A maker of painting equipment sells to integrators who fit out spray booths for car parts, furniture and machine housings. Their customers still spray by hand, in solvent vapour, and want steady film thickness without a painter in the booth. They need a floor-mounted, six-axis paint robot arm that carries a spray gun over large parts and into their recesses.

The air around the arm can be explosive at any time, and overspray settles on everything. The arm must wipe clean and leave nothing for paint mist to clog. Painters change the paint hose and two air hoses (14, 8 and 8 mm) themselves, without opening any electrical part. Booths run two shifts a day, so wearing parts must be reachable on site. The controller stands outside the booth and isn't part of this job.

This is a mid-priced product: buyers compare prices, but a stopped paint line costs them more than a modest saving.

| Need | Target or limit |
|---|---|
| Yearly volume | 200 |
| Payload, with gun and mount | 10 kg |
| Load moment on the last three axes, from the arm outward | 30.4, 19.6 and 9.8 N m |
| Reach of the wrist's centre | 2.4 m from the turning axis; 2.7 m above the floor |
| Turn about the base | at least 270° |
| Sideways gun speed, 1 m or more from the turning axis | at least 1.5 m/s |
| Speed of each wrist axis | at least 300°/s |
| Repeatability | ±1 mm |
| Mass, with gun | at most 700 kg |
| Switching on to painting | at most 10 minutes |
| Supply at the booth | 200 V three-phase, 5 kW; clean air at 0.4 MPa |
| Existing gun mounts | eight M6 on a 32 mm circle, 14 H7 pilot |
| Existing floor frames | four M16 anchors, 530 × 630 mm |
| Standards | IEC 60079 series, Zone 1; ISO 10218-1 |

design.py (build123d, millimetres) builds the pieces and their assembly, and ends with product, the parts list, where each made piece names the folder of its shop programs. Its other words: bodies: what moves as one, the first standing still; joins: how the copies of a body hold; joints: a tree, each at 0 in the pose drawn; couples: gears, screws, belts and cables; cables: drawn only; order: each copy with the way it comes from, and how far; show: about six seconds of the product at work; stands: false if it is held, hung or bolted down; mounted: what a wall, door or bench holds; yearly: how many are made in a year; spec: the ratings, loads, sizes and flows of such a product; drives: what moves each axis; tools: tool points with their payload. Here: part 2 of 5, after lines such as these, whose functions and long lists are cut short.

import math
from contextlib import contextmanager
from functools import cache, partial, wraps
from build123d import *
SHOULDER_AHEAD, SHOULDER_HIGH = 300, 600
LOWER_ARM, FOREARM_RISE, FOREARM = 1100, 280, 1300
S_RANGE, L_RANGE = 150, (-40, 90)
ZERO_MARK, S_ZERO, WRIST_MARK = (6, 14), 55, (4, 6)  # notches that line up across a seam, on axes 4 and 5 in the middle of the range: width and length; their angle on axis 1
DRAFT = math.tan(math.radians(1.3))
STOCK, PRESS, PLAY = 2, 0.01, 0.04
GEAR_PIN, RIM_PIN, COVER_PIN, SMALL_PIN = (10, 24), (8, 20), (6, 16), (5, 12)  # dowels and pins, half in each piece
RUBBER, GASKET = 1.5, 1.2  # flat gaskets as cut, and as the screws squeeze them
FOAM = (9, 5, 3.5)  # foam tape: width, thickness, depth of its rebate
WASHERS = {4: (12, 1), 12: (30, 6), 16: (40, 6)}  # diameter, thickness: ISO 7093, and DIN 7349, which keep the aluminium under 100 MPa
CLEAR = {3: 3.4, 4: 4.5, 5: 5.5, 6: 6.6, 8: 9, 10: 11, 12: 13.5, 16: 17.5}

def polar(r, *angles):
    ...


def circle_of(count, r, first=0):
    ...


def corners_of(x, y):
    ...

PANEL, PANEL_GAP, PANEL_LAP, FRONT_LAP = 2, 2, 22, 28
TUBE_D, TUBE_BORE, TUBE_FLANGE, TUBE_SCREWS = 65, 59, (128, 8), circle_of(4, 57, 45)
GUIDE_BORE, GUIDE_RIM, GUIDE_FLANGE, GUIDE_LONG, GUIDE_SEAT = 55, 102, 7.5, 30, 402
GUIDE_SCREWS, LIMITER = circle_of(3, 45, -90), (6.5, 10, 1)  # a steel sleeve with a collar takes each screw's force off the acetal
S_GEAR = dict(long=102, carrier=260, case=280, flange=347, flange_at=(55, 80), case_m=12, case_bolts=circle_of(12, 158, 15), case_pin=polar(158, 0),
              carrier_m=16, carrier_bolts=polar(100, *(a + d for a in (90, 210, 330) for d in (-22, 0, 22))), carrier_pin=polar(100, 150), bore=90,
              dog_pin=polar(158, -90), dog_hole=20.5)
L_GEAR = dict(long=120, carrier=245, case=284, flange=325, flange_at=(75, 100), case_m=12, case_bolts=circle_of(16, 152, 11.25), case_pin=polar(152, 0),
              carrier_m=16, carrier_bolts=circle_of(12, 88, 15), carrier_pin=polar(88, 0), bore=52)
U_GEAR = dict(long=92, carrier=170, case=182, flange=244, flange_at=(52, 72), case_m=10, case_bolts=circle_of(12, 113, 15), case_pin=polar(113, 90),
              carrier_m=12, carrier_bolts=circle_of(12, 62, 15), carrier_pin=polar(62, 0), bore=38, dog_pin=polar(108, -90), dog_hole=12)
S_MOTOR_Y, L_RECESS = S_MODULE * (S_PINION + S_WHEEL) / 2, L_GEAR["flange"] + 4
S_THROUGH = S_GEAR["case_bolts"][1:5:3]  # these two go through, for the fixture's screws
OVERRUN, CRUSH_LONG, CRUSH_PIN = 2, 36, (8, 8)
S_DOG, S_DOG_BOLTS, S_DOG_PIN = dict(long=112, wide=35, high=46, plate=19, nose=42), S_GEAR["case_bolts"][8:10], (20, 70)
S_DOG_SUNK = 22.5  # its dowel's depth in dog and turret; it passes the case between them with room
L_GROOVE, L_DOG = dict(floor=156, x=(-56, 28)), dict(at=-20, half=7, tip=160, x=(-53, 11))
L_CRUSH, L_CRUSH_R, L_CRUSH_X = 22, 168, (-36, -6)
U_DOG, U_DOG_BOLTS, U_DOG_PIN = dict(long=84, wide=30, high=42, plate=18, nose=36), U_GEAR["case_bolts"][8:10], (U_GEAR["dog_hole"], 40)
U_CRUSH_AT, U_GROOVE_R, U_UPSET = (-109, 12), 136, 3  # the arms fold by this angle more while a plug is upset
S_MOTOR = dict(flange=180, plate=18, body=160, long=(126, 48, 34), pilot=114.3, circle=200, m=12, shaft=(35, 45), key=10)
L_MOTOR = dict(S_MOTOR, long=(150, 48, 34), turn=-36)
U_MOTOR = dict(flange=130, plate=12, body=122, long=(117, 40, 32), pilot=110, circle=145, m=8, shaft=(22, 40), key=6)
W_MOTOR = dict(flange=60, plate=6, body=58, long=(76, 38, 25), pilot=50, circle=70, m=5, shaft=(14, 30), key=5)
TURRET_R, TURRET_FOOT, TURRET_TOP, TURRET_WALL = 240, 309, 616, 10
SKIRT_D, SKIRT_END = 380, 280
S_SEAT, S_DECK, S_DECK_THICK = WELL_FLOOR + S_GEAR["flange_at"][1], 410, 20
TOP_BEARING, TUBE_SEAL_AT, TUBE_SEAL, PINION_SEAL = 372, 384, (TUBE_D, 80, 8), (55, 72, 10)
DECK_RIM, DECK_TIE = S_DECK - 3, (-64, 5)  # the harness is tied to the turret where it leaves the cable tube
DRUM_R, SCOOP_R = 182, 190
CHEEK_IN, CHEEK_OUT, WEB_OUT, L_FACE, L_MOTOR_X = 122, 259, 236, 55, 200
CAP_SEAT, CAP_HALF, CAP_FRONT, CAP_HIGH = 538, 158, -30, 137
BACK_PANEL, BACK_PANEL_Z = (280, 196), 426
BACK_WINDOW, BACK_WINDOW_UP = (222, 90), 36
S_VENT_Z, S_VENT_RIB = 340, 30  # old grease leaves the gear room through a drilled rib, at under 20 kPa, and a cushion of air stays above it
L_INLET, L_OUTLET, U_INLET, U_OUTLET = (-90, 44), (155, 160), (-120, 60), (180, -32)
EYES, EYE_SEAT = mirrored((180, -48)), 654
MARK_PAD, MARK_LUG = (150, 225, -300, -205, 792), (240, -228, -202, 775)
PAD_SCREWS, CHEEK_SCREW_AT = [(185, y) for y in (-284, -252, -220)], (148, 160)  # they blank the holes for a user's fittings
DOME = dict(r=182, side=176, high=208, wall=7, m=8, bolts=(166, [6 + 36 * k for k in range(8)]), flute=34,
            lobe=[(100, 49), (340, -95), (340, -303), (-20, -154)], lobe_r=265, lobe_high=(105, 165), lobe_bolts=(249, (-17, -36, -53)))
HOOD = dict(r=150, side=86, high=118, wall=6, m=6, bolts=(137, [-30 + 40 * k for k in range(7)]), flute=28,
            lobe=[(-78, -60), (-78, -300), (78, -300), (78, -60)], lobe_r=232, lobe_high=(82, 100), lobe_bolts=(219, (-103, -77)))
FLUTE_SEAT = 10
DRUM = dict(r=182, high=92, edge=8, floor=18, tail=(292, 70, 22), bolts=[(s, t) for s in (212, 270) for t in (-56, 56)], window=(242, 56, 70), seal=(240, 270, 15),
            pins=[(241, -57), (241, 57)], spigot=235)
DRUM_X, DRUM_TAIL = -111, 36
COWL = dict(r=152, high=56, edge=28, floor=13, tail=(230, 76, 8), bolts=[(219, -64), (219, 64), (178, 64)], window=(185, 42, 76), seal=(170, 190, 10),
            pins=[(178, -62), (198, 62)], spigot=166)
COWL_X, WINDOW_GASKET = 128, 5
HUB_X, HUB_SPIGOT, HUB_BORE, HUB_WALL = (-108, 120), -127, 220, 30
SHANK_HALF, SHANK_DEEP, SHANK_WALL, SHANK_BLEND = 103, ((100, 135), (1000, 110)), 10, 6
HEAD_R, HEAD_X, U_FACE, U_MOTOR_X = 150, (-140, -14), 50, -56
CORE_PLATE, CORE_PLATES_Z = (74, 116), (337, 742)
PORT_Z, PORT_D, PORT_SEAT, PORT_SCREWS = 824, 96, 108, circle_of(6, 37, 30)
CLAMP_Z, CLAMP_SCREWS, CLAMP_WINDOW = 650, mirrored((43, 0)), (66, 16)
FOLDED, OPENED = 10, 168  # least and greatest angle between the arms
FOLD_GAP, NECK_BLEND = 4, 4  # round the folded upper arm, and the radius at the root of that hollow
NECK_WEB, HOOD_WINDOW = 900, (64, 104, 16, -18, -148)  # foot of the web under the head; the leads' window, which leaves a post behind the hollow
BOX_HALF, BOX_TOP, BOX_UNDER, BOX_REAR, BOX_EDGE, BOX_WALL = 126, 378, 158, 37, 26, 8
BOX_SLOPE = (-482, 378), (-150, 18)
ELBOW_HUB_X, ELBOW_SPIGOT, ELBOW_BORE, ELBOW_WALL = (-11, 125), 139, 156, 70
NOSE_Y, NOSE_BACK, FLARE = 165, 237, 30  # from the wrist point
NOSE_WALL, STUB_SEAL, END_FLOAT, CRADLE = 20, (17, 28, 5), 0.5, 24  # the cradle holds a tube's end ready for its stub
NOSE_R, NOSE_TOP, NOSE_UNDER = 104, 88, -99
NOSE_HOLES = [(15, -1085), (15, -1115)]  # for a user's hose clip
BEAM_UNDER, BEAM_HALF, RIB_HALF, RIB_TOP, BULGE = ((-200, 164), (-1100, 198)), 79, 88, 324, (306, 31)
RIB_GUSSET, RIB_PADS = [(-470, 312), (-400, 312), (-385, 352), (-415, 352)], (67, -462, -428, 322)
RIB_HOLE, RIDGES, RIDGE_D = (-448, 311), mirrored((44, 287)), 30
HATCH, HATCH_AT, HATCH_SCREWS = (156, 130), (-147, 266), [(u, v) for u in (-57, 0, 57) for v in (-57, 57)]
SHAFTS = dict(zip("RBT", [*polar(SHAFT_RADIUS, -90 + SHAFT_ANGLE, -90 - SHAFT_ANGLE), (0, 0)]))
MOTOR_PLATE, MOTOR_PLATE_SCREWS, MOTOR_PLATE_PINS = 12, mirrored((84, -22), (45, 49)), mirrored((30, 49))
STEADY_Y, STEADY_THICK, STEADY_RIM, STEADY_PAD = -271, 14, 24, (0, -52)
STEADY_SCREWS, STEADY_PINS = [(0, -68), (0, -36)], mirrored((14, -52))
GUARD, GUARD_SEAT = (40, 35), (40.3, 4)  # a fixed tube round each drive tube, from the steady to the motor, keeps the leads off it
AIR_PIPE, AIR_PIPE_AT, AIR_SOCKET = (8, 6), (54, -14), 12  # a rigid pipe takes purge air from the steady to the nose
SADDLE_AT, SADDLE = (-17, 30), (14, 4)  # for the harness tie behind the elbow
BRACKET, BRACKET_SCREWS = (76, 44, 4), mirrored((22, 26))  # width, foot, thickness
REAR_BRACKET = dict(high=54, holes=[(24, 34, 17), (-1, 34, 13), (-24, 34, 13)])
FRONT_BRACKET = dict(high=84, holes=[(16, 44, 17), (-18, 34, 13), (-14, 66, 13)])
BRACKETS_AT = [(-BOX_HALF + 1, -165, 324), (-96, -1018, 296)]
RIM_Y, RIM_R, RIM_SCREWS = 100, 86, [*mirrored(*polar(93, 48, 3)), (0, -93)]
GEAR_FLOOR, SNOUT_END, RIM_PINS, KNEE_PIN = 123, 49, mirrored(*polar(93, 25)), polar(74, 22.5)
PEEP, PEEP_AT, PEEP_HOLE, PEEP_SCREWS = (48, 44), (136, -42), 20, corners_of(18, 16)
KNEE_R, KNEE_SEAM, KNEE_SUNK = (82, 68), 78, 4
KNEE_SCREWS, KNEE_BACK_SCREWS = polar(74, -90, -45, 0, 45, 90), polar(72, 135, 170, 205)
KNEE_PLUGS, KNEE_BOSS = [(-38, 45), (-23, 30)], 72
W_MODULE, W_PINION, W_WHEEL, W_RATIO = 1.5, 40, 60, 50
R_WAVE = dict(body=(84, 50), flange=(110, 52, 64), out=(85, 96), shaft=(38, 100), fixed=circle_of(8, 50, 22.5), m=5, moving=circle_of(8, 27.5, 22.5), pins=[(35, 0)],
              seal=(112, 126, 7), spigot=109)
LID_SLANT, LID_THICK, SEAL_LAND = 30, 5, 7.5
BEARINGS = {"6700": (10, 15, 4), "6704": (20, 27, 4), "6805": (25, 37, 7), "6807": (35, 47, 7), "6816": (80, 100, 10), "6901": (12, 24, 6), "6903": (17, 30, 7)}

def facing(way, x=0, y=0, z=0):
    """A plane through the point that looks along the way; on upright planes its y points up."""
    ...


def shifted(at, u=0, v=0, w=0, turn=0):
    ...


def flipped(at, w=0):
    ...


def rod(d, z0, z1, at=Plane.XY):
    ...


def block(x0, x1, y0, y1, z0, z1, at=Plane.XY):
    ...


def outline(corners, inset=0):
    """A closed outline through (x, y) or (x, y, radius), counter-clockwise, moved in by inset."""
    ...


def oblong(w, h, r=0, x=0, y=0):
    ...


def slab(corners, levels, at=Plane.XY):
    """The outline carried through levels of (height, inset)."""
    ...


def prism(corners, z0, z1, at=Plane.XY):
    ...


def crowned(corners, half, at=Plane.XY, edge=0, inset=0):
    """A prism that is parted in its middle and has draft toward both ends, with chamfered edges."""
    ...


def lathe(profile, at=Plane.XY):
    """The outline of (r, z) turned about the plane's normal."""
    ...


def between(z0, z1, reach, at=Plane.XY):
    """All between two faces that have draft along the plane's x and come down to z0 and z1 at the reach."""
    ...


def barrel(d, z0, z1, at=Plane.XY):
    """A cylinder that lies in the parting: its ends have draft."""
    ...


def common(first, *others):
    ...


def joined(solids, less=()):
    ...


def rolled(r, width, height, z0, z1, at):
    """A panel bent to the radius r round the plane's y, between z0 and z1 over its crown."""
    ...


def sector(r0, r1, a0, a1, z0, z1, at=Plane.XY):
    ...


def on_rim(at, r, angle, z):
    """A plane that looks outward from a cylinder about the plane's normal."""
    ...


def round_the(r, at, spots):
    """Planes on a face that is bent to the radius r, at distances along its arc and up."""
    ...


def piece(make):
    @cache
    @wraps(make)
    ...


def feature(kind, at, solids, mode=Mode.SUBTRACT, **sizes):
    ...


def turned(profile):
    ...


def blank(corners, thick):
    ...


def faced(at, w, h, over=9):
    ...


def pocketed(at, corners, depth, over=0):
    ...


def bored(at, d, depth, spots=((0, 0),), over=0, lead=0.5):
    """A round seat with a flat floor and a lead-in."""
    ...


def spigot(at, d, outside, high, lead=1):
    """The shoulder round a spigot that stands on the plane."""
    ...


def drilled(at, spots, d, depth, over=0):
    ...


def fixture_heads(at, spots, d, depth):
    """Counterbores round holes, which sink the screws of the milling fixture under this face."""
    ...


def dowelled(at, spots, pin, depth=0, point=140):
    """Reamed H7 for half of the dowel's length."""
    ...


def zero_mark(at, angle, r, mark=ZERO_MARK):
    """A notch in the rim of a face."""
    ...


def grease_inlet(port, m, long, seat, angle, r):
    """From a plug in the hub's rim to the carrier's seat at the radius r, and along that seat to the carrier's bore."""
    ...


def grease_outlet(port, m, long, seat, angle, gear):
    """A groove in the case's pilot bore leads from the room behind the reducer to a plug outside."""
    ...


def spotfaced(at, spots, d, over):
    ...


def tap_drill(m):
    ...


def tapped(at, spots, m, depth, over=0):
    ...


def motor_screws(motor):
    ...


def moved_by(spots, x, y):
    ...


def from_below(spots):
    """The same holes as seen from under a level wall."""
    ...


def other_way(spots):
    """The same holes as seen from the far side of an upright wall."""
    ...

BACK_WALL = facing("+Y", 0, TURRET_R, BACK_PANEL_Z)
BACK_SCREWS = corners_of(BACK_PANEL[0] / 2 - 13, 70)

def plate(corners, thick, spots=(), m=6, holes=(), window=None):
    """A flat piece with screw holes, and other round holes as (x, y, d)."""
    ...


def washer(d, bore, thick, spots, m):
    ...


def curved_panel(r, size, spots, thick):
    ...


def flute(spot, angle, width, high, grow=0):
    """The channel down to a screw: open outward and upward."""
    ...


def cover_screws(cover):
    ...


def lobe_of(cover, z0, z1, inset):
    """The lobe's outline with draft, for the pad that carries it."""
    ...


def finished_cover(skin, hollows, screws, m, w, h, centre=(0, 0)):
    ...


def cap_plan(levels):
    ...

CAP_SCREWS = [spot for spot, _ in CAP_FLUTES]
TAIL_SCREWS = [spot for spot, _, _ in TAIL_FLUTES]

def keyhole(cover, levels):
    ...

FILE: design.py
def cable_window(cover, grow=0):
    at, wide, high = cover["window"]
    return oblong(wide + 2 * grow, high + 2 * grow, 12 + grow, at)


def cable_skin(cover, scallop=()):
    high, edge = cover["high"], cover["edge"]
    form = keyhole(cover, [(-STOCK, 0), (high - edge, high * DRAFT), (high, high * DRAFT + edge)])
    return joined([form], [*(flute(s, math.copysign(90, s[1]), 20, high) for s in cover["bolts"]), *scallop])


def cable_hollows(cover, scallop=()):
    high, edge = cover["high"], cover["edge"]
    room = keyhole(cover, [(cover["floor"], 7), (high - edge - 3, 6 + high * DRAFT), (high - 6, 3.5 + high * DRAFT + edge)])
    room = joined([room], [*(flute(s, math.copysign(90, s[1]), 20, high, 5) for s in cover["bolts"]), *scallop])
    return [joined([room, rod(cover["seal"][0] + 6, -STOCK - 1, cover["floor"] + 1), prism(cable_window(cover), -STOCK - 1, cover["floor"] + 1)])]


def cable_cover(cover, skin, hollows):
    """Sits metal to metal on a dowel and a diamond pin, which centre its seal; a narrow gasket lies in a pocket round the window."""
    long, r = cover["tail"][0], cover["r"]
    with BuildPart() as shell:
        add(finished_cover(skin, hollows, cover["bolts"], 6, long + r + 20, 2 * r + 20, ((long - r) / 2, 0)))
        bored(facing("-Z"), *cover["seal"][1:], lead=1)
        pocketed(facing("-Z"), cable_window(cover, WINDOW_GASKET + 0.5), GASKET)
        dowelled(facing("-Z"), from_below(cover["pins"]), COVER_PIN)
    return shell.part


def port_scallop(grow):
    r = PORT_D / 2 + 8 + grow
    return [lathe([(0, -10), (r, -10), (r + 2, 70), (0, 70)], shifted(Plane.XY, LOWER_ARM - PORT_Z))]


def drum_corners():
    """Solid behind the outer flutes, where the core would end in a thin edge."""
    return [block(x, DRUM["tail"][0], y - 14, y + 14, 0, DRUM["high"]) for x, y in DRUM["bolts"][2:]]


drum_skin, drum_hollows = cache(lambda: cable_skin(DRUM)), cache(lambda: cable_hollows(DRUM, drum_corners()))
cowl_skin, cowl_hollows = cache(lambda: cable_skin(COWL, port_scallop(0))), cache(lambda: cable_hollows(COWL, port_scallop(6)))


@piece
def make_shoulder_drum():
    return cable_cover(DRUM, drum_skin(), drum_hollows())


@piece
def make_elbow_cowl():
    return cable_cover(COWL, cowl_skin(), cowl_hollows())


@piece
def make_drum_gasket():
    return plate(cable_window(DRUM, WINDOW_GASKET), RUBBER, window=cable_window(DRUM, 0.5))


@piece
def make_cowl_gasket():
    return plate(cable_window(COWL, WINDOW_GASKET), RUBBER, window=cable_window(COWL, 0.5))


# ======== Turret, parted at x = 0
SHOULDER = facing("+X", 0, -SHOULDER_AHEAD, SHOULDER_HIGH)
DOME_SEAT, S_MOTOR_SEAT = SHOULDER.offset(CHEEK_OUT), facing("+Z", 0, S_MOTOR_Y, S_DECK)
DRUM_SEAT = shifted(facing("-X", DRUM_X, -SHOULDER_AHEAD, SHOULDER_HIGH), turn=180 + DRUM_TAIL)
WEB = [(-300, 600), (-212, 757), (0, TURRET_TOP - 3), (0, 335), (-150, 345), (-300, 425)]
CHEEK_PLUG, CHEEK_SCREW = (on_rim(SHOULDER, DRUM_R + 1.6, *spot) for spot in (L_OUTLET, CHEEK_SCREW_AT))
S_VENT, PAD_TOP = facing("-Y", 0, -TURRET_R, S_VENT_Z), facing("+Z", z=MARK_PAD[4])


def shank_deep(z):
    (z0, a), (z1, b) = SHANK_DEEP
    return a + (b - a) * (z - z0) / (z1 - z0)


def scoop(grow):
    """The room in which the lower arm swings, until its crush plugs are upset."""
    swing = block(0, 600, -shank_deep(0) - 8 - grow, 0, -400, CHEEK_IN + grow, shifted(SHOULDER, turn=87 + L_RANGE[0]))
    return joined([rod(2 * (SCOOP_R + grow), -400, CHEEK_IN + grow, SHOULDER), swing])


def drum_notch(grow):
    long, half, r = DRUM["tail"]
    flared = [(-grow if grow else STOCK, 0), (100 - grow, 0), (116 - grow, -17), (200, -17)]
    return slab(oblong(long + 8 + 2 * grow, 2 * (half + 4 + grow), r + 4 + grow, long / 2), flared, DRUM_SEAT)


def back_window(grow, z0, z1, at=BACK_WALL):
    return rolled(TURRET_R, BACK_WINDOW[0] + 2 * grow, BACK_WINDOW[1] + 2 * grow, z0, z1, shifted(at, 0, BACK_WINDOW_UP))


@cache
def turret_skin():
    r = TURRET_R
    with BuildPart() as skin:
        add(lathe([(0, 290), (r, 290), (r, TURRET_TOP - 22), (r - 30, TURRET_TOP + 8), (0, TURRET_TOP + 8)]))
        add(between(TURRET_FOOT - 1, TURRET_TOP - r * DRAFT, r), mode=Mode.INTERSECT)
        add(barrel(SKIRT_D + 2 * STOCK + 2, SKIRT_END - 1, 320))
        add(lathe([(0, -10), (DRUM_R + 4, -10), (DRUM_R + 4.5, 0), (DRUM_R - 0.5, CHEEK_OUT + STOCK), (0, CHEEK_OUT + STOCK)], SHOULDER))
        add(slab(WEB, [(0, -5), (WEB_OUT - 16, 0), (WEB_OUT, 16)], facing("+X")))
        add(SHOULDER * lobe_of(DOME, 0, CHEEK_OUT + STOCK, 0))
        x0, x1, y0, y1, top = MARK_PAD
        add(slab(oblong(y1 - y0, 100, 0, (y0 + y1) / 2, top - 50), [(0, -5), (x1, 0)], facing("+X")))
        x1, y0, y1, top = MARK_LUG
        add(slab(oblong(y1 - y0, 60, 4, (y0 + y1) / 2, top - 30), [(0, -5.5), (x1, 0)], facing("+X")))
        add(crowned(oblong(46, 80, 8, EYES[0][1], EYE_SEAT - 34), EYES[0][0] + 22, facing("+X")))
    return skin.part


@cache
def turret_hollows():
    w, r = TURRET_WALL, TURRET_R - TURRET_WALL
    bay = lambda grow: prism(oblong(2 * (CAP_HALF + 3 + grow), 400, 22 + grow, 0, CAP_FRONT + 197 - grow), CAP_SEAT + STOCK - grow * 1.4, 800)
    gear_room = lambda grow, z0, z1: joined([rod(216 + 2 * grow, z0, z1), rod(76 + 2 * grow, z0, z1, shifted(Plane.XY, 0, S_MOTOR_Y))])
    with BuildPart() as room:
        add(lathe([(0, TURRET_FOOT + 13), (r, TURRET_FOOT + 13, 8), (r, TURRET_TOP - 27), (r - 12, TURRET_TOP - 15), (0, TURRET_TOP - 15)]))
        add(slab(WEB, [(CHEEK_IN + w, w + 3), (WEB_OUT - w - 12, w), (WEB_OUT - w, w + 12)], facing("+X")))
        add(SHOULDER * lobe_of(DOME, WEB_OUT - 30, CHEEK_OUT + 4, 30))
        add(rod(2 * DRUM_R - 8, 0, L_MOTOR_X + STOCK, SHOULDER), mode=Mode.SUBTRACT)
        add([scoop(w), drum_notch(14), bay(w + 3)], mode=Mode.SUBTRACT)
        add([rod(356, 300, S_SEAT + 38), gear_room(w, 300, S_DECK - 10)], mode=Mode.SUBTRACT)
        add([prism(oblong(184, 190, 20, 0, S_MOTOR_Y), S_DECK - S_DECK_THICK, DECK_RIM), rod(150, 380, DECK_RIM)], mode=Mode.SUBTRACT)
        add(block(-S_VENT_RIB / 2, S_VENT_RIB / 2, -r - 1, -100, TURRET_FOOT, S_VENT_Z + S_VENT_RIB / 2), mode=Mode.SUBTRACT)
        at, half, tip, (x0, x1) = L_DOG.values()
        add(sector(SCOOP_R, SCOOP_R + 25, at - 25, at + 22, x0 - 17, x1 + 17, SHOULDER), mode=Mode.SUBTRACT)  # the wall behind the dog
        add([rod(d, -4, STOCK, shifted(S_MOTOR_SEAT, *s)) for d, s in [(138, (0, 0)), *((20, s) for s in motor_screws(S_MOTOR))]], mode=Mode.SUBTRACT)
        add([rod(40, EYE_SEAT - 60, 700, shifted(Plane.XY, *s)) for s in EYES], mode=Mode.SUBTRACT)
        add([back_window(FOAM[0] + 6, -w - 3, 0), *(rod(16, -17, 0, at) for at in round_the(TURRET_R, BACK_WALL, BACK_SCREWS))], mode=Mode.SUBTRACT)
        add(lathe([(0, L_MOTOR_X + STOCK), (DRUM_R - 12, L_MOTOR_X + STOCK, 8), (DRUM_R - 12, CHEEK_OUT - 28), (150, CHEEK_OUT - 18), (150, CHEEK_OUT + 4), (0, CHEEK_OUT + 4)], SHOULDER))
        add(lathe([(0, 100), (161, 100), (161, 152), (139, 152), (139, 173), (128, 173), (126, 178), (24, 178), (24, 205), (0, 205)], SHOULDER))
        add(cap_plan([(CAP_SEAT - 30, 25), (CAP_SEAT + 5, 25)]))
        add([bay(0), scoop(0), drum_notch(0)])
        add(sector(tip, SCOOP_R + 1, at - half, at + half, x0, x1, SHOULDER), mode=Mode.SUBTRACT)
        add([block(-130, CHEEK_IN, -420, 40, TURRET_TOP, 820), block(-EYES[0][0] + 22, EYES[0][0] - 22, -100, -20, TURRET_TOP, EYE_SEAT + 9) - slab(WEB, [(CHEEK_IN, -3), (WEB_OUT, -3)], facing("+X"))])
        add(block(0, MARK_PAD[0], -320, -180, 700, 820) - rod(2 * DRUM_R + 5, 0, 200, SHOULDER))
        add(prism(cable_window(DRUM), -30, 5, DRUM_SEAT))
        add([rolled(TURRET_R, BACK_PANEL[0] + 2 * PANEL_GAP, BACK_PANEL[1] + 2 * PANEL_GAP, -PANEL, 0.5, BACK_WALL), back_window(FOAM[0] + 1, -PANEL - FOAM[2], 0), back_window(0, -16, 0)])
        add([lathe([(0, 260), (175, 260), (175, S_SEAT - 3), (137, S_SEAT - 3), (137, S_SEAT + 26), (0, S_SEAT + 26)]), gear_room(0, 300, 368), rod(92, 300, TOP_BEARING + 8), rod(TUBE_D + 6, 300, 430),
             rod(PINION_SEAL[0] + 6, 300, 430, shifted(Plane.XY, 0, S_MOTOR_Y)), rod(GUIDE_RIM + 3, GUIDE_SEAT, 430)])
    return [room.part]

@piece
def make_turret():
    under, cheek = facing("-Z", z=SKIRT_END), flipped(SHOULDER, CHEEK_IN)
    with BuildPart() as turret:
        add(turret_skin())
        add(turret_hollows(), mode=Mode.SUBTRACT)
        spigot(facing("-Z", z=TURRET_FOOT), SKIRT_D, 2 * TURRET_R + 6, TURRET_FOOT - SKIRT_END, 2)
        bored(under, SKIRT_D - 4, 0, over=8)
        bored(under, 354, S_SEAT - SKIRT_END, lead=0)
        seat = facing("-Z", z=S_SEAT)
        bored(seat, S_GEAR["case"], 25)
        tapped(seat, from_below([s for s in S_GEAR["case_bolts"] if s not in S_THROUGH]), 12, 24)
        tapped(seat, from_below(S_THROUGH), 12, 43)
        dowelled(seat, from_below(S_GEAR["case_pin"]), GEAR_PIN)
        dowelled(seat, from_below(S_GEAR["dog_pin"]), S_DOG_PIN, S_DOG_SUNK + 0.5)
        zero_mark(facing("-Z", z=TURRET_FOOT), -S_ZERO, TURRET_R)
        bored(facing("-Z", z=TOP_BEARING - 4), BEARINGS["6816"][1], 14)
        bored(facing("-Z", z=TUBE_SEAL_AT - 2), 90, 1, lead=0)
        bored(facing("-Z", z=TUBE_SEAL_AT - 1), TUBE_SEAL[1], TUBE_SEAL[2] + 1)
        pocketed(facing("+Z", z=CAP_SEAT), oblong(2 * CAP_HALF + 3, 320, 22, 0, CAP_FRONT + 158.5), 0, STOCK + 1)
        tapped(facing("+Z", z=CAP_SEAT), CAP_SCREWS, 6, 19)
        bored(S_MOTOR_SEAT, 142, 0, over=STOCK + 1)
        spotfaced(S_MOTOR_SEAT, motor_screws(S_MOTOR), 21, STOCK + 1)
        bored(S_MOTOR_SEAT, S_MOTOR["pilot"], 5)
        bored(S_MOTOR_SEAT.offset(-5), *PINION_SEAL[1:])
        tapped(S_MOTOR_SEAT, motor_screws(S_MOTOR), 12, S_DECK_THICK + 4)
        tapped(facing("+Z", z=GUIDE_SEAT), GUIDE_SCREWS[1:], 4, 10)
        tapped(facing("+Z", z=DECK_RIM), [DECK_TIE], 6, 10)
        tapped(S_VENT, [(0, 0)], 16, 18, over=1)
        drilled(S_VENT, [(0, 0)], tap_drill(16), TURRET_R - 104)
        spotfaced(PAD_TOP, PAD_SCREWS, 18, 2)
        tapped(PAD_TOP, PAD_SCREWS, 10, 19)
        tapped(CHEEK_SCREW, [(0, 0)], 6, 12, over=1)
        spotfaced(facing("+Z", z=EYE_SEAT), EYES, 38, 10)
        tapped(facing("+Z", z=EYE_SEAT), EYES, 16, 30)
        faced(shifted(DOME_SEAT, 40, -22), 480, 440, STOCK + 1)
        tapped(DOME_SEAT, cover_screws(DOME), 8, 14)
        wall = SHOULDER.offset(L_MOTOR_X)
        bored(wall, 250, 0, over=STOCK + 1)
        bored(wall, L_MOTOR["pilot"], 5)
        bored(wall.offset(-5), 72, 10)
        bored(wall.offset(-15), 56, 10, lead=0)
        tapped(wall, motor_screws(L_MOTOR), 12, 26)
        bored(cheek, L_RECESS, L_FACE + L_GEAR["flange_at"][1] - CHEEK_IN, over=1)
        seat = flipped(SHOULDER, L_FACE + L_GEAR["flange_at"][1])
        bored(seat, L_GEAR["case"], 21)
        tapped(seat, L_GEAR["case_bolts"], 12, 20)
        dowelled(seat, from_below(L_GEAR["case_pin"]), GEAR_PIN)
        grease_outlet(CHEEK_PLUG, 10, 42, seat, -L_OUTLET[0], L_GEAR)
        zero_mark(cheek, 180, DRUM_R + 2)
        long, half, r = DRUM["tail"]
        pocketed(DRUM_SEAT, oblong(long - 120 + 3, 2 * half + 6, r + 3, (long + 123) / 2), 0, STOCK + 1)
        tapped(DRUM_SEAT, DRUM["bolts"], 6, 17)
        dowelled(DRUM_SEAT, DRUM["pins"], COVER_PIN)
        for at in round_the(TURRET_R, BACK_WALL, BACK_SCREWS):
            tapped(at.offset(-PANEL), [(0, 0)], 6, 10)
    return turret.part


@piece
def make_back_panel():
    return curved_panel(TURRET_R, BACK_PANEL, BACK_SCREWS, PANEL)


# ======== Lower arm, parted at y = 0
HUB, HEAD = facing("+X"), facing("+X", z=LOWER_ARM)
HOOD_SEAT = facing("-X", HEAD_X[0], 0, LOWER_ARM)
COWL_SEAT = shifted(HEAD, w=COWL_X, turn=-90)
PORT_PLANE = facing("+X", PORT_SEAT, 0, PORT_Z)
SHANK_SLANT = math.degrees(math.atan2(shank_deep(0) - shank_deep(1000), 1000))
CORE_WALLS = [Plane(facing(way, 0, side * shank_deep(z), z).location * Rot(-SHANK_SLANT, 0, 0)) for z in CORE_PLATES_Z for way, side in (("-Y", -1), ("+Y", 1))]
CLAMP_SEAT = facing("+X", SHANK_HALF - 2, 0, CLAMP_Z)
HUB_PLUG, HEAD_PLUG = on_rim(HUB, DRUM_R, *L_INLET), on_rim(HEAD, HEAD_R, *U_OUTLET)
FOLD = shifted(HEAD, turn=90 - FOLDED + OVERRUN + U_UPSET)


def shank(inset, z0, z1):
    def section(z):
        y, x = shank_deep(z), SHANK_HALF - shank_deep(z) * DRAFT
        return Pos(0, 0, z) * outline([(SHANK_HALF, 0), (x, y, 26), (-x, y, 26), (-SHANK_HALF, 0), (-x, -y, 26), (x, -y, 26)], inset)
    return Solid.make_loft([section(z0), section(z1)], ruled=True)


def fold_room(wall):
    """The room of the upper arm's sloping front when the arm is folded; it ends short of the hood's seat. With a wall, the metal round it too."""
    (a, b), (c, d) = BOX_SLOPE
    front = crowned([(a, b), (c, d), (0, d), (0, b)], BOX_HALF, FOLD, BOX_EDGE, -FOLD_GAP - wall)
    return front - rod(2 * (HEAD_R - wall), -300, HEAD_X[1], HEAD)


def fold_blend():
    """The metal that rounds the fold's root, between the head's barrel and the slope."""
    a, b = (Vector(*corner) for corner in BOX_SLOPE)
    way, r, ends = (a - b).normalized(), NECK_BLEND - 0.2, []
    out = Vector(-way.Y, way.X)
    for x in (0, -BOX_HALF):
        across = b.dot(out) + FOLD_GAP + x * DRAFT - r
        ends.append(FOLD.from_local_coords(out * across + way * math.sqrt((HEAD_R + r) ** 2 - across ** 2) + Vector(0, 0, x)))
    root = Plane(ends[0], FOLD.from_local_coords(out) - FOLD.origin, ends[1] - ends[0])
    return common(sector(NECK_BLEND, 3 * NECK_BLEND, -132, 0, 0, BOX_HALF, root), rod(4 * HEAD_R, *HEAD_X, HEAD))


def elbow_room(grow):
    """The room of the upper arm's hub and front."""
    return joined([rod(2 * (HEAD_R + 6 + grow), HEAD_X[1] - grow * 1.2, 200, HEAD), fold_room(grow)])


def groove_end(side, grow=0):
    """The seat of the crush plugs, whose tips meet the dog's flank square."""
    angle = L_DOG["at"] + side * (L_DOG["half"] + OVERRUN) - L_RANGE[side < 0]
    return Plane(HUB.location * Rot(0, 0, angle) * facing("-Y" if side > 0 else "+Y", L_CRUSH_R, side * (CRUSH_LONG + grow)).location)


GROOVE_ENDS = [groove_end(side) for side in (1, -1)]


def hub_groove(wall):
    """With a wall, the metal round it; behind the plugs this is much thicker."""
    floor, (x0, x1) = L_GROOVE.values()
    ends = [[tuple(HUB.to_local_coords(groove_end(side, 2.6 * wall).from_local_coords((side * u, 0, 0))))[:2] for u in (-70, 90)] for side in (1, -1)]
    reach = prism([*ends[0], *polar(400, L_DOG["at"], L_DOG["at"] - 50), *ends[1][::-1]], x0 - wall, x1 + wall, HUB)
    return common(reach, rod(2 * DRUM_R + 16, *HUB_X, HUB) - rod(2 * (floor - wall), *HUB_X, HUB))


@cache
def lower_skin():
    with BuildPart() as skin:
        add(barrel(2 * DRUM_R, HUB_X[0] - 1, HUB_X[1] + 1, HUB))
        add(shank(0, 60, LOWER_ARM - 60))
        fillet(skin.edges(Select.NEW), SHANK_BLEND)
        add(barrel(DRUM["spigot"] + 2 * STOCK + 2, HUB_SPIGOT - 1, 0, HUB))
        add(barrel(2 * HEAD_R, HEAD_X[0] - 1, 104, HEAD))
        pad = [(HEAD_X[0] - 3.5, LOWER_ARM - 236), (0, LOWER_ARM - 236), (0, LOWER_ARM), (HEAD_X[0] - 3.5, LOWER_ARM)]
        add(crowned(pad, HOOD["lobe"][2][0] + 1, facing("-Y")))
        add(crowned(oblong(80, 100, 0, COWL_X - 36.5, LOWER_ARM - COWL["tail"][0] + 48), COWL["tail"][1] + 1, facing("-Y")))
        add(crowned(oblong(40, 104, 0, PORT_SEAT - 17.5, PORT_Z), PORT_D / 2 + 2, facing("-Y")))
    return skin.part


@cache
def lower_hollows():
    w = SHANK_WALL
    with BuildPart() as room:
        add(shank(w, 80, LOWER_ARM - 70))
        add(lathe([(0, HUB_X[0] + 12), (DRUM_R - 11, HUB_X[0] + 12, 10), (DRUM_R - 11, HUB_WALL + 1), (0, HUB_WALL + 1)], HUB))
        add([rod(2 * DRUM_R - 6, HUB_WALL, 200, HUB), elbow_room(w), rod(2 * HEAD_R - 6, U_MOTOR_X - STOCK, 200, HEAD), hub_groove(w)], mode=Mode.SUBTRACT)
        add(block(U_MOTOR_X - STOCK, HEAD_X[1], -HEAD_R, HEAD_R, NECK_WEB, LOWER_ARM), mode=Mode.SUBTRACT)  # the head's wall runs on down to the shank's front and back
        add(lathe([(0, HUB_SPIGOT - 8), (HUB_BORE / 2, HUB_SPIGOT - 8), (HUB_BORE / 2, 0), (0, 0)], HUB))
        add(lathe([(0, L_FACE + STOCK), (119, L_FACE + STOCK), (119, L_FACE + 5), (168, L_FACE + 5, 12), (168, 130), (0, 130)], HUB))
        inner = HOOD["bolts"][0] - 13
        add(lathe([(0, HEAD_X[0] - 8), (inner, HEAD_X[0] - 8), (inner, HEAD_X[0] + 16), (HEAD_R - 10, HEAD_X[0] + 26), (HEAD_R - 10, U_MOTOR_X - STOCK, 8), (0, U_MOTOR_X - STOCK)], HEAD))
        add(prism(oblong(*HOOD_WINDOW), -60, 8, HOOD_SEAT))
        add(lathe([(0, -70), (17, -70), (17, -40), (88, -40), (88, -19), (121, -19), (121, 0), (0, 0)], HEAD))
        add([elbow_room(0) - fold_blend(), hub_groove(0)])
        add(prism(cable_window(COWL), -60, 6, COWL_SEAT) - fold_room(w))
        add(rod(PORT_D + 12, PORT_SEAT + STOCK + 1, 140, facing("+X", z=PORT_Z)))
        add(rod(54, -30, 6, PORT_PLANE))
        for at in CORE_WALLS:
            add([prism(oblong(CORE_PLATE[0] + 3, CORE_PLATE[1] + 3, 7), -PANEL, 0.5, at), prism(oblong(CORE_PLATE[0] - 16, CORE_PLATE[1] - 16, 8), -20, 0, at)])
        add(block(SHANK_HALF - 15, SHANK_HALF, -58, 58, CLAMP_Z - 14, CLAMP_Z + 14), mode=Mode.SUBTRACT)
    return [room.part]


@piece
def make_lower_arm():
    with BuildPart() as arm:
        add(lower_skin())
        add(lower_hollows(), mode=Mode.SUBTRACT)
        bored(HUB.offset(HUB_X[1]), 2 * DRUM_R + 6, 0, over=7)
        bored(HUB.offset(L_FACE + 5), L_GEAR["carrier"], 5)
        drilled(HUB.offset(L_FACE), L_GEAR["carrier_bolts"], CLEAR[16], L_FACE - HUB_WALL + 1)
        dowelled(HUB.offset(L_FACE), L_GEAR["carrier_pin"], GEAR_PIN)
        grease_inlet(HUB_PLUG, 10, 90, HUB.offset(L_FACE), L_INLET[0], 92)
        zero_mark(HUB.offset(HUB_X[1]), 180, DRUM_R)
        for at in GROOVE_ENDS:
            dowelled(at, [(0, x) for x in L_CRUSH_X], CRUSH_PIN, CRUSH_PIN[1] + 1, point=118)
        seat = HEAD.offset(U_FACE - U_GEAR["flange_at"][1])
        bored(HEAD.offset(HEAD_X[1]), 248, HEAD_X[1] - seat.origin.X, lead=0)
        bored(seat, U_GEAR["case"], 21)
        tapped(seat, U_GEAR["case_bolts"], 10, 20)
        dowelled(seat, other_way(U_GEAR["case_pin"]), GEAR_PIN)
        grease_outlet(HEAD_PLUG, 8, 58, seat, U_OUTLET[0], U_GEAR)
        zero_mark(HEAD.offset(HEAD_X[1]), 0, HEAD_R)
        faced(shifted(COWL_SEAT, 185), 110, 170, 6)
        tapped(COWL_SEAT, COWL["bolts"], 6, 14)
        dowelled(COWL_SEAT, COWL["pins"], COVER_PIN)
        bored(PORT_PLANE, PORT_D + 10, 0, over=STOCK + 2)
        faced(shifted(PORT_PLANE, 0, -28), PORT_D + 14, 56, STOCK + 2)
        bored(PORT_PLANE, 60, 6)
        tapped(PORT_PLANE, PORT_SCREWS, 6, 18)
        spotfaced(CLAMP_SEAT, CLAMP_SCREWS, 14, 3)
        drilled(CLAMP_SEAT, CLAMP_SCREWS, CLEAR[6], 14)
        end = facing("-X", HUB_X[0])
        spigot(end, DRUM["spigot"], 2 * DRUM_R + 6, HUB_X[0] - HUB_SPIGOT, 2)
        bored(facing("-X", HUB_SPIGOT), DRUM["spigot"] - 4, 0, over=7)
        spotfaced(facing("-X", HUB_WALL + 1), other_way(L_GEAR["carrier_bolts"]), WASHERS[16][0] + 1, 2)
        faced(shifted(HOOD_SEAT, 0, -42), 320, 410, 7)
        tapped(HOOD_SEAT, cover_screws(HOOD), 6, 12)
        wall = facing("-X", U_MOTOR_X, 0, LOWER_ARM)
        bored(wall, 176, 0, over=STOCK + 1)
        bored(wall, U_MOTOR["pilot"], 4)
        bored(wall.offset(-4), 52, 7)
        bored(wall.offset(-11), 40, 5, lead=0)
        tapped(wall, motor_screws(U_MOTOR), 8, 19)
    return arm.part


@piece
def make_core_plate():
    return plate(oblong(*CORE_PLATE, 6), PANEL)


@piece
def make_port_cap():
    r = PORT_D / 2
    with BuildPart() as cap:
        turned([(0, -5), (29, -5), (30 - PLAY, -4), (30 - PLAY, 0), (r, 0), (r, 13), (r - 1, 14), (0, 14)])
        drilled(facing("+Z", z=14), PORT_SCREWS, CLEAR[6], 15)
    return cap.part


@piece
def make_port_gasket():
    return washer(PORT_D, 60.5, RUBBER, PORT_SCREWS, 6)


# ======== Upper arm, parted at x = 0
ELBOW = facing("+X")
WRIST_POINT = Vector(0, -FOREARM, FOREARM_RISE)
NOSE_FACE = facing("-Y", 0, NOSE_Y - FOREARM, FOREARM_RISE)
REAR_FACE, NOSE_CROWN = facing("+Y", 0, BOX_REAR), facing("+Z", z=FOREARM_RISE + NOSE_TOP + 1)
HATCH_PLANE = facing("+X", BOX_HALF, *HATCH_AT)
HATCH_SEAT, HATCH_WINDOW = HATCH_PLANE.offset(-PANEL - GASKET), oblong(HATCH[0] - 26, HATCH[1] - 34, 12)
STEADY_SEAT, STEADY_LUG = facing("+Y", 0, STEADY_Y - STEADY_THICK, FOREARM_RISE), 10
TOP_PLUG, ELBOW_PLUG = facing("+Z", 0, -97, BOX_TOP + 1), on_rim(ELBOW, HEAD_R + 0.7, *U_INLET)
BRACKET_SEATS = [facing("-X", *spot) for spot in BRACKETS_AT]
RIB_FACES = [facing(way, side * RIB_HALF, *RIB_HOLE) for way, side in (("+X", 1), ("-X", -1))]


def nose_plan(inset=0, lean=DRAFT):
    """The section of the forearm's head and of the wrist's base: round above, flat on top, square below."""
    r, (x, z) = NOSE_R - inset, (NOSE_R - inset, NOSE_TOP - inset)
    edge, under, c = math.sqrt(r * r - z * z), NOSE_UNDER + inset, 38 - inset
    right = [Edge.make_line((0, under - x * lean), (x - c, under)), Edge.make_three_point_arc((x - c, under), (x - c * 0.293, under + c * 0.293), (x, under + c)),
             Edge.make_line((x, under + c), (x, 0)), Edge.make_three_point_arc((x, 0), polar(r, 30)[0], (edge, z)), Edge.make_line((edge, z), (0, z + edge * lean))]
    return Wire(right + [e.mirror(Plane.YZ) for e in right[::-1]])


def nose(levels, at, lean=DRAFT):
    return Solid.make_loft([at.offset(z) * nose_plan(inset, lean) for z, inset in levels], ruled=True)


def beam(half_section):
    def section(y, under):
        half = half_section(under)
        return facing("-Y", 0, y) * outline(half + [(-c[0], *c[1:]) for c in half[::-1] if c[0]])
    return Solid.make_loft([section(*station) for station in BEAM_UNDER], ruled=True)


def box_form(inset):
    (a, b), (c, d) = BOX_SLOPE
    side = [(BOX_REAR + 60, BOX_TOP + 2), (a - 2, b + 2, 54), (c + 60, d - 68), (-20, d - 68), (-20, BOX_UNDER - 2), (BOX_REAR + 60, BOX_UNDER - 2)]
    return crowned(side, BOX_HALF, ELBOW, BOX_EDGE - 0.6 * inset, inset)


def head_room(grow):
    """The room of the lower arm's head."""
    r = HEAD_R + 4 + grow
    return lathe([(0, -140), (r + 3, -140), (r, ELBOW_HUB_X[0] - STOCK + grow), (0, ELBOW_HUB_X[0] - STOCK + grow)], ELBOW)


def elbow_groove():
    """The way of the elbow's dog; each end lies square to the crush plug where this meets it."""
    tip, floor = U_DOG["nose"] / 2 + CRUSH_LONG, U_FACE - 5
    opened, folded = ([tuple((Rot(0, 0, apart + side * OVERRUN - 90) * Pos(side * tip, -r)).position)[:2] for r in (60, 200)] for side, apart in ((1, OPENED), (-1, FOLDED)))
    return rod(2 * U_GROOVE_R, -20, floor, ELBOW) - prism([*opened, (0, 400), *folded[::-1]], -20, floor, ELBOW)


@cache
def upper_skin():
    top = sum(BULGE) + 1
    with BuildPart() as skin:
        add(box_form(0))
        add(crowned(oblong(58, 50, 0, 4, BOX_UNDER - 10), BOX_HALF - BOX_EDGE - 4, ELBOW))
        add(between(-900, BOX_REAR + 1, BOX_HALF, facing("+Y")), mode=Mode.INTERSECT)
        add(head_room(0), mode=Mode.SUBTRACT)
        r, (x0, x1) = HEAD_R, ELBOW_HUB_X
        lip = COWL["spigot"] / 2 + STOCK
        add(lathe([(0, x0 - STOCK), (r + 1.7, x0 - STOCK), (r + 2, 0), (r - 0.8, x1 + STOCK), (lip + 1, x1 + STOCK), (lip, ELBOW_SPIGOT + STOCK), (0, ELBOW_SPIGOT + STOCK)], ELBOW))
        add(beam(lambda z: [(0, z - 1), (BEAM_HALF, z + 1, 24), (BEAM_HALF, 285), (RIB_HALF, 302), (RIB_HALF, RIB_TOP, 4), (30, top), (0, top + 1)]))
        back = NOSE_Y - NOSE_BACK
        head = nose([(back - FLARE, 26), (back, 0), (8, 0)], NOSE_FACE)
        add(common(head, between(back - FLARE + 4, 1, NOSE_R, NOSE_FACE)))
        add(slab(oblong(50, 70, 6, -22), [(-40, -1), (STOCK, 0)], shifted(BRACKET_SEATS[1], 44)))
        add(crowned(RIB_GUSSET, RIB_HALF - 0.5, ELBOW))
    return skin.part


@cache
def upper_hollows():
    w, (z, r) = BOX_WALL, BULGE
    with BuildPart() as grooves:  # between the edge ribs and the bulge over the middle shaft
        add(prism([(-RIB_HALF + 10, RIB_TOP + 36), (-RIB_HALF + 14, z - 14, 12), (RIB_HALF - 14, z - 14, 12), (RIB_HALF - 10, RIB_TOP + 36)], 380, FOREARM - NOSE_BACK - FLARE + 16, facing("-Y")))
        add([rod(2 * r, 0, FOREARM, facing("-Y", z=z)), block(-r, r, -FOREARM, 0, z - 20, z), box_form(0)], mode=Mode.SUBTRACT)
        add([rod(RIDGE_D, 0, FOREARM, facing("-Y", x, 0, high)) for x, high in RIDGES], mode=Mode.SUBTRACT)
        x, y0, y1, top = RIB_PADS
        add([block(x0, x0 + RIB_HALF - x, y0, y1, z - 20, top) for x0 in (x, -RIB_HALF)], mode=Mode.SUBTRACT)
    with BuildPart() as room:
        add(box_form(w))
        add([block(-200, 200, BOX_REAR - 16, 200, 0, 400), head_room(w + 4), rod(2 * HEAD_R - 6, -200, ELBOW_WALL, ELBOW)], mode=Mode.SUBTRACT)
        add(lathe([(0, ELBOW_WALL), (HEAD_R - 9, ELBOW_WALL, 8), (HEAD_R - 10, ELBOW_HUB_X[1] - 9, 8), (ELBOW_BORE / 2, ELBOW_HUB_X[1] - 9), (ELBOW_BORE / 2, ELBOW_SPIGOT + 4), (0, ELBOW_SPIGOT + 4)], ELBOW))
        add(lathe([(0, -20), (126, -20), (126, 14), (98, 14, 6), (98, U_FACE - 5), (82, U_FACE - 5), (82, U_FACE - STOCK), (0, U_FACE - STOCK)], ELBOW))
        add(elbow_groove())
        add(beam(lambda under: [(BEAM_HALF - 7, under + 7, 16), (BEAM_HALF - 7, z - 21, 8), (r - 7, z - 21), (r - 7, z + r - 7, r - 8)]))
        add(nose([(NOSE_Y - NOSE_BACK, NOSE_WALL), (-NOSE_WALL, NOSE_WALL)], NOSE_FACE))
        add(rod(CRADLE - 4, -NOSE_WALL - 6, 8, NOSE_FACE))
        add(prism(oblong(140, 126, 14, 0, FOREARM_RISE - 23), -30, 8, REAR_FACE))
        add([rod(14, -16, 0, shifted(HATCH_PLANE, *s)) for s in HATCH_SCREWS], mode=Mode.SUBTRACT)
        add(prism(HATCH_WINDOW, -20, 0.5, HATCH_PLANE))
        add(prism([(-28, -114), (28, -114), (12, -24, 10), (-12, -24, 10)], -STEADY_LUG, -1, STEADY_SEAT), mode=Mode.SUBTRACT)
        add(rod(46, -STEADY_LUG, STOCK, shifted(STEADY_SEAT, *STEADY_PAD)), mode=Mode.SUBTRACT)
    return [room.part, grooves.part]


@piece
def make_upper_arm():
    with BuildPart() as arm:
        add(upper_skin())
        add(upper_hollows(), mode=Mode.SUBTRACT)
        inner = facing("-X", ELBOW_HUB_X[0])
        bored(inner, 2 * HEAD_R + 7, 0, over=STOCK + 1)
        bored(facing("-X", U_FACE - 5), U_GEAR["carrier"], 5)
        drilled(facing("-X", U_FACE), other_way(U_GEAR["carrier_bolts"]), CLEAR[12], ELBOW_WALL - U_FACE + 1)
        fixture_heads(facing("-X", U_FACE), other_way(U_GEAR["carrier_bolts"]), 18, 7)
        dowelled(facing("-X", U_FACE), U_GEAR["carrier_pin"], GEAR_PIN)
        grease_inlet(ELBOW_PLUG, 8, 75, facing("-X", U_FACE), 180 - U_INLET[0], 75)
        zero_mark(inner, 180, HEAD_R + 2)
        for at in BRACKET_SEATS:
            pocketed(at, oblong(BRACKET[1] + 12, BRACKET[0] + 8, 6, BRACKET[1] / 2), 0, 10)
            tapped(at, [(v, u) for u, v in BRACKET_SCREWS], 6, 11)
        spigot(ELBOW.offset(ELBOW_HUB_X[1]), COWL["spigot"], 2 * HEAD_R + 6, ELBOW_SPIGOT - ELBOW_HUB_X[1], 2)
        bored(ELBOW.offset(ELBOW_SPIGOT), COWL["spigot"] - 4, 0, over=STOCK + 1)
        spotfaced(ELBOW.offset(ELBOW_WALL - 1), U_GEAR["carrier_bolts"], WASHERS[12][0] + 1, 2)
        tapped(ELBOW.offset(ELBOW_WALL), [SADDLE_AT], 6, 11, over=1)
        pocketed(HATCH_SEAT, oblong(HATCH[0] + 3, HATCH[1] + 3, 6), 0, PANEL + GASKET + 1)
        tapped(HATCH_SEAT, HATCH_SCREWS, 5, 8)
        spotfaced(STEADY_SEAT, [STEADY_PAD], 50, STOCK + 1)
        tapped(STEADY_SEAT, STEADY_SCREWS, 6, STEADY_LUG + 3)
        dowelled(STEADY_SEAT, STEADY_PINS, SMALL_PIN)
        faced(shifted(REAR_FACE, 0, (BOX_TOP + BOX_UNDER) / 2 + 2), 270, 230, 6)
        tapped(REAR_FACE, TAIL_SCREWS, 6, 12)
        tapped(shifted(REAR_FACE, 0, FOREARM_RISE), MOTOR_PLATE_SCREWS, 6, 19)
        dowelled(shifted(REAR_FACE, 0, FOREARM_RISE), MOTOR_PLATE_PINS, COVER_PIN)
        faced(NOSE_FACE, 230, 220, 6)
        _, seat, wide = BEARINGS["6903"]
        shafts, floor = list(SHAFTS.values()), NOSE_FACE.offset(-wide - END_FLOAT)
        bored(NOSE_FACE, seat, wide + END_FLOAT, shafts)
        bored(floor, *STUB_SEAL[1:], shafts)
        drilled(floor.offset(-STUB_SEAL[2]), shafts, CRADLE, NOSE_WALL)  # well through the cored face, wherever that lies
        tapped(NOSE_FACE, [AIR_PIPE_AT], 10, 10)
        drilled(NOSE_FACE, [AIR_PIPE_AT], AIR_PIPE[0] + 0.1, NOSE_WALL + 10)
        tapped(NOSE_FACE, RIM_SCREWS, 6, 14)
        dowelled(NOSE_FACE, RIM_PINS, RIM_PIN)
        spotfaced(TOP_PLUG, [(0, 0)], 40, 3)
        tapped(TOP_PLUG, [(0, 0)], 16, BOX_WALL + 3)
        tapped(NOSE_CROWN, NOSE_HOLES, 5, 10, over=1)
        for at in RIB_FACES:
            drilled(at, [(0, 0)], CLEAR[8], RIB_HALF - RIB_PADS[0] + 2, over=1)
    return arm.part


@piece
def make_hatch():
    return plate(oblong(*HATCH, 5), PANEL, HATCH_SCREWS, 5)


@piece
def make_hatch_gasket():
    return plate(oblong(*HATCH, 5), RUBBER, HATCH_SCREWS, 5, window=HATCH_WINDOW)


@piece
def make_rating_plate():
    return plate(oblong(54, 26, 3), 0.8)


@piece
def make_motor_plate():
    """Carries the three wrist motors."""
    top = facing("+Z", z=MOTOR_PLATE)
    with BuildPart() as carrier:
        blank([(-76, -92, 6), (76, -92, 6), (76, -34, 3), (92, -34, 6), (92, -10, 6), (34, -10, 6), (34, 41, 6), (54, 41, 6), (54, 57, 6),
               (-54, 57, 6), (-54, 41, 6), (-34, 41, 6), (-34, -10, 6), (-92, -10, 6), (-92, -34, 6), (-76, -34, 3)], MOTOR_PLATE)
        drilled(top, MOTOR_PLATE_SCREWS, CLEAR[6], MOTOR_PLATE + 0.5)
        dowelled(top, MOTOR_PLATE_PINS, COVER_PIN, MOTOR_PLATE + 0.5)
        bored(top, W_MOTOR["pilot"], 4, list(SHAFTS.values()))
        bored(top.offset(-4), GUARD_SEAT[0], MOTOR_PLATE - 3, list(SHAFTS.values()))
        tapped(top, [s for shaft in SHAFTS.values() for s in moved_by(motor_screws(W_MOTOR), *shaft)], 5, MOTOR_PLATE + 2)
    return carrier.part


@piece
def make_shaft_steady():
    """Carries a bearing and a guard for each drive tube, and the air pipe's union."""
    (x, y), r, top, shafts = SHAFTS["R"], STEADY_RIM, facing("+Z", z=STEADY_THICK), list(SHAFTS.values())
    (_, seat, wide), (guard, deep) = BEARINGS["6805"], GUARD_SEAT
    with BuildPart() as steady:
        blank([(-x - r, y - r, r - 1), (x + r, y - r, r - 1), (x + r, y + 10, r), (r - 10, r, r), (10 - r, r, r), (-x - r, 0, 12)], STEADY_THICK)
        bored(top, guard, deep, shafts)
        bored(top.offset(-deep), seat, wide, shafts)
        bored(top.offset(-deep - wide), seat - 4, STEADY_THICK - deep - wide + 1, shafts, lead=0)
        tapped(top, other_way([AIR_PIPE_AT]), 12, STEADY_THICK + 4)
        drilled(top, STEADY_SCREWS, CLEAR[6], STEADY_THICK + 0.5)
        dowelled(top, STEADY_PINS, SMALL_PIN, STEADY_THICK + 0.5)
    return steady.part


GUARD_LONG = BOX_REAR + MOTOR_PLATE - 3 - END_FLOAT - STEADY_Y + GUARD_SEAT[1]
AIR_PIPE_SUNK = 8 + END_FLOAT
AIR_PIPE_LONG = STEADY_Y - STEADY_THICK + AIR_SOCKET + FOREARM - NOSE_Y - AIR_PIPE_SUNK


def vented_tube(size, long, vents, vent):
    with BuildPart() as tube:
        with BuildSketch():
            Circle(size[0] / 2)
            Circle(size[1] / 2, mode=Mode.SUBTRACT)
        extrude(amount=long)
        drilled(facing("+X", size[0] / 2), [(0, z) for z in vents], vent, size[0] + 1)
    return tube.part


@piece
def make_shaft_guard():
    """Lies between the outer ring in the steady and the motor's pilot; the purge air passes through it."""
    return vented_tube(GUARD, GUARD_LONG, (20, GUARD_LONG - 30), 6)

@piece
def make_air_pipe():
    """Lies between its union and a plug in the nose, and blows out behind the nose's wall."""
    return vented_tube(AIR_PIPE, AIR_PIPE_LONG, [NOSE_WALL + 10], 4)


def hose_bracket(high, holes):
    wide, foot, t = BRACKET
    with BuildPart() as bracket:
        with BuildSketch(Plane.YZ):
            with BuildLine():
                FilletPolyline((foot, 0), (0, 0), (0, high), radius=2 * t + 1)
                FilletPolyline((foot, t), (t, t), (t, high), radius=t + 1)
                Line((foot, 0), (foot, t))
                Line((0, high), (t, high))
            make_face()
        extrude(amount=wide / 2, both=True)
        add([rod(CLEAR[6], 0, t, shifted(Plane.XY, *s)) for s in BRACKET_SCREWS], mode=Mode.SUBTRACT)
        add([rod(d, -t, 0, facing("-Y", x, 0, z)) for x, z, d in holes], mode=Mode.SUBTRACT)
    return bracket.part


@piece
def make_rear_bracket():
    return hose_bracket(**REAR_BRACKET)


@piece
def make_front_bracket():
    return hose_bracket(**FRONT_BRACKET)


# ======== Wrist. Its base and knee stand still on the forearm; axis 4 lies across it.
RIM_LONG = NOSE_Y - RIM_Y
PEEP_PLANES = [Plane(facing(way, side * (NOSE_R - PANEL - GASKET), PEEP_AT[1], NOSE_Y - PEEP_AT[0]).location * Rot(0, 0, 90)) for way, side in (("+X", 1), ("-X", -1))]
RIM_PLUG = facing("+Y", 0, NOSE_TOP - 3, 14)


@cache
def wrist_base_skin():
    flutes = [slab([(-6.5, -11, 6), (60, -30), (60, 30), (-6.5, 11, 6)], [(FLUTE_SEAT + 5, 0), (90, -2)], shifted(Plane.XY, x, y, turn=math.degrees(math.atan2(y, x)))) for x, y in RIM_SCREWS]
    snout = NOSE_Y - SNOUT_END + STOCK
    with BuildPart() as skin:
        add(nose([(-STOCK, 0), (54, 56 * DRAFT), (60, 9)], Plane.XY))
        add(flutes, mode=Mode.SUBTRACT)
        add(lathe([(0, 0), (RIM_R + 1.5, 0), (RIM_R, RIM_LONG + STOCK), (31, RIM_LONG + STOCK), (30, snout), (0, snout)]))
    return skin.part


@cache
def wrist_base_hollows():
    floor = NOSE_Y - GEAR_FLOOR
    pinions = [rod(W_MODULE * (W_PINION + 4), -STOCK - 1, floor, shifted(Plane.XY, *SHAFTS[k])) for k in "RB"]
    room = joined([nose([(-STOCK - 1, 22), (floor, 22)], Plane.XY), *pinions, rod(42, 0, 120)])
    return [room, rod(2 * KNEE_R[0] - 6, RIM_LONG - KNEE_SUNK + STOCK, 70) - rod(65, 0, 80)]


@piece
def make_wrist_base():
    floor, recess = facing("-Z", z=NOSE_Y - GEAR_FLOOR), facing("+Z", z=RIM_LONG - KNEE_SUNK)
    with BuildPart() as ring:
        add(wrist_base_skin())
        add(wrist_base_hollows(), mode=Mode.SUBTRACT)
        feature("ring", recess, rod(2 * KNEE_R[0], 0, 8, recess) - rod(64, 0, 8, recess), d=2 * KNEE_R[0], inside=64, over=8)
        feature("ring", recess.offset(KNEE_SUNK), rod(2 * RIM_R + 4, 0, 3, recess.offset(KNEE_SUNK)) - rod(150, 0, 3, recess.offset(KNEE_SUNK)), d=2 * RIM_R + 4, inside=150, over=3)
        snout = facing("+Z", z=NOSE_Y - SNOUT_END)
        bored(snout, 64, 0, over=STOCK + 1)
        bored(snout, *BEARINGS["6807"][1:])
        tapped(recess, KNEE_SCREWS, 6, 11)
        dowelled(recess, KNEE_PIN, SMALL_PIN)
        spotfaced(facing("+Z", z=FLUTE_SEAT + 4), RIM_SCREWS, 11, 2)
        faced(facing("-Z"), 220, 220, STOCK + 1)
        drilled(facing("-Z"), from_below(RIM_SCREWS), CLEAR[6], FLUTE_SEAT + 5)
        dowelled(facing("-Z"), from_below(RIM_PINS), RIM_PIN)
        bored(floor, *BEARINGS["6807"][1:])
        bored(floor, *BEARINGS["6901"][1:], from_below([SHAFTS["R"], SHAFTS["B"]]))
        spotfaced(floor.offset(-BEARINGS["6901"][2] - END_FLOAT), from_below([SHAFTS["R"], SHAFTS["B"]]), 19, 2)
        spotfaced(floor.offset(-1), from_below(KNEE_BACK_SCREWS), 12, 2)
        drilled(floor.offset(-1), from_below(KNEE_BACK_SCREWS), CLEAR[6], 19)
        for at in PEEP_PLANES:
            pocketed(at, oblong(PEEP[0] + 4, PEEP[1] + 4, 6), 0, 5)
            drilled(at, [(0, 0)], PEEP_HOLE, 24)
            tapped(at, PEEP_SCREWS, 3, 6)
        spotfaced(RIM_PLUG, [(0, 0)], 15, 6)
        tapped(RIM_PLUG, [(0, 0)], 8, 23)
    return ring.part


@piece
def make_peep_plate():
    return plate(oblong(*PEEP, 4), PANEL, PEEP_SCREWS, 3)


@piece
def make_peep_gasket():
    return plate(oblong(*PEEP, 4), RUBBER, PEEP_SCREWS, 3, holes=[(0, 0, PEEP_HOLE)])


def along(way, x=0, y=0):
    """A plane across a wrist axis, with its x along the pull of the mould."""
    return Plane((x, y, 0), (0, 0, 1), facing(way).z_dir)


KNEE_FOOT = RIM_Y + KNEE_SUNK
# Sections of the knee: inner point, outer point, half height
KNEE = [((-79, 96), (79, 96), 78), ((-77, 88), (66, 46), 71), ((-76, 81), (31, -12), 69), ((-76, 74), (-20, -56), 68), ((-78.5, 67.6), (-78.5, -67.6), 67.6)]


def knee_loft(wall):
    sections = []
    for inner, outer, high in KNEE:
        a, b = Vector(*inner), Vector(*outer)
        wide, at = (b - a).length / 2, Plane((a + b) / 2, b - a, (b - a).cross(Vector(0, 0, 1)))
        rim = [at.from_local_coords(((wide - wall) * c, (high - wall) * s, 0)) for c, s in circle_of(8, 1, 90)]
        sections.append(Wire([Edge.make_spline(rim, periodic=True, parameters=list(range(9)))]))
    return Solid.make_loft(sections)


@cache
def knee_skin():
    (a, b), (x0, y0), (x1, y1) = KNEE_R, *KNEE_PLUGS
    with BuildPart() as skin:
        add(knee_loft(0))
        add(barrel(2 * a + 2 * STOCK, 94, KNEE_FOOT + 1, along("+Y")))
        add(barrel(2 * b + 0.6, KNEE_SEAM - 3, KNEE_SEAM + 1, along("-X")))
        add(slab(oblong(54, 27, 13, -4), [(50, -1.5), (KNEE_BOSS + 1, 0)], shifted(Plane.XY, (x0 + x1) / 2, (y0 + y1) / 2, turn=-45)))
    return skin.part


@cache
def knee_hollows():
    foot, side = facing("+Y"), facing("-X")
    with BuildPart() as room:
        add(common(knee_loft(8), block(-38, 100, -100, 82, -100, 100)))
        add([rod(23, -100, 100, shifted(foot, *s)) for s in other_way(KNEE_SCREWS)], mode=Mode.SUBTRACT)
        add(rod(104, 60, KNEE_FOOT + 6, foot))
        add(lathe([(0, 20), (43.5, 20), (43.5, 55), (52, 55), (52, KNEE_SEAM + 6), (0, KNEE_SEAM + 6)], side))
    return [room.part]


def wave_seat(at, face, wave):
    """Seal, pilot and screws of a strain-wave unit, in a face that lies so far from the apex."""
    (d, z0, _), (_, seal_d, seal_w) = wave["flange"], wave["seal"]
    bored(at.offset(face), seal_d, seal_w)
    bored(at.offset(face - seal_w), d, face - seal_w - z0)
    tapped(at.offset(z0), wave["fixed"], 4, 10 if wave is R_WAVE else 15)


@piece
def make_wrist_knee():
    foot, pilot = facing("+Y", 0, KNEE_FOOT), 2 * KNEE_R[0] - PLAY
    with BuildPart() as knee:
        add(knee_skin())
        add(knee_hollows(), mode=Mode.SUBTRACT)
        feature("ring", foot.offset(-12), rod(2 * KNEE_R[0] + 6, -12, 6, foot) - rod(pilot, -12, 6, foot), d=2 * KNEE_R[0] + 6, inside=pilot, over=18, free=True)
        bored(foot, 2 * KNEE_R[0] + 4, 0, over=6)
        tapped(foot, other_way(KNEE_BACK_SCREWS), 6, 11)
        drilled(foot, other_way(KNEE_SCREWS), CLEAR[6], 13)
        dowelled(foot, other_way(KNEE_PIN), SMALL_PIN)
        spotfaced(facing("-Y", 0, KNEE_FOOT - 12), KNEE_SCREWS, 12, 100)
        bored(facing("-X", -KNEE_SEAM), 2 * KNEE_R[1] + 2, 0, over=5)
        wave_seat(facing("-X"), KNEE_SEAM, R_WAVE)
        zero_mark(facing("-X", -KNEE_SEAM), 270, KNEE_R[1] + 0.8, WRIST_MARK)
        tapped(facing("+Z", z=KNEE_BOSS + 1), KNEE_PLUGS, 8, 18)
    return knee.part


def lid_plane(h):
    """Slanted over the corner; its x points up the slope toward the way out."""
    out, y = h["lid_at"]
    c, s = polar(1, LID_SLANT)[0]
    return Plane((-out - y * s / c, y, 0), (-s, c, 0), (-c, -s, 0))


def lid_screws(h):
    return corners_of(h["lid"][0] / 2 - 7, h["lid"][1] / 2 - 7)


def lid_window(h):
    """Longer at the top, for the driver of the screws behind it."""
    u, v = (side / 2 - 9 for side in h["lid"])
    return [((u + 4 * (a > 0)) * a, v * b, 3) for a, b in ((1, 0.6), (0.66, 1), (-0.66, 1), (-1, 0.6), (-1, -0.6), (-0.66, -1), (0.66, -1), (1, -0.6))]
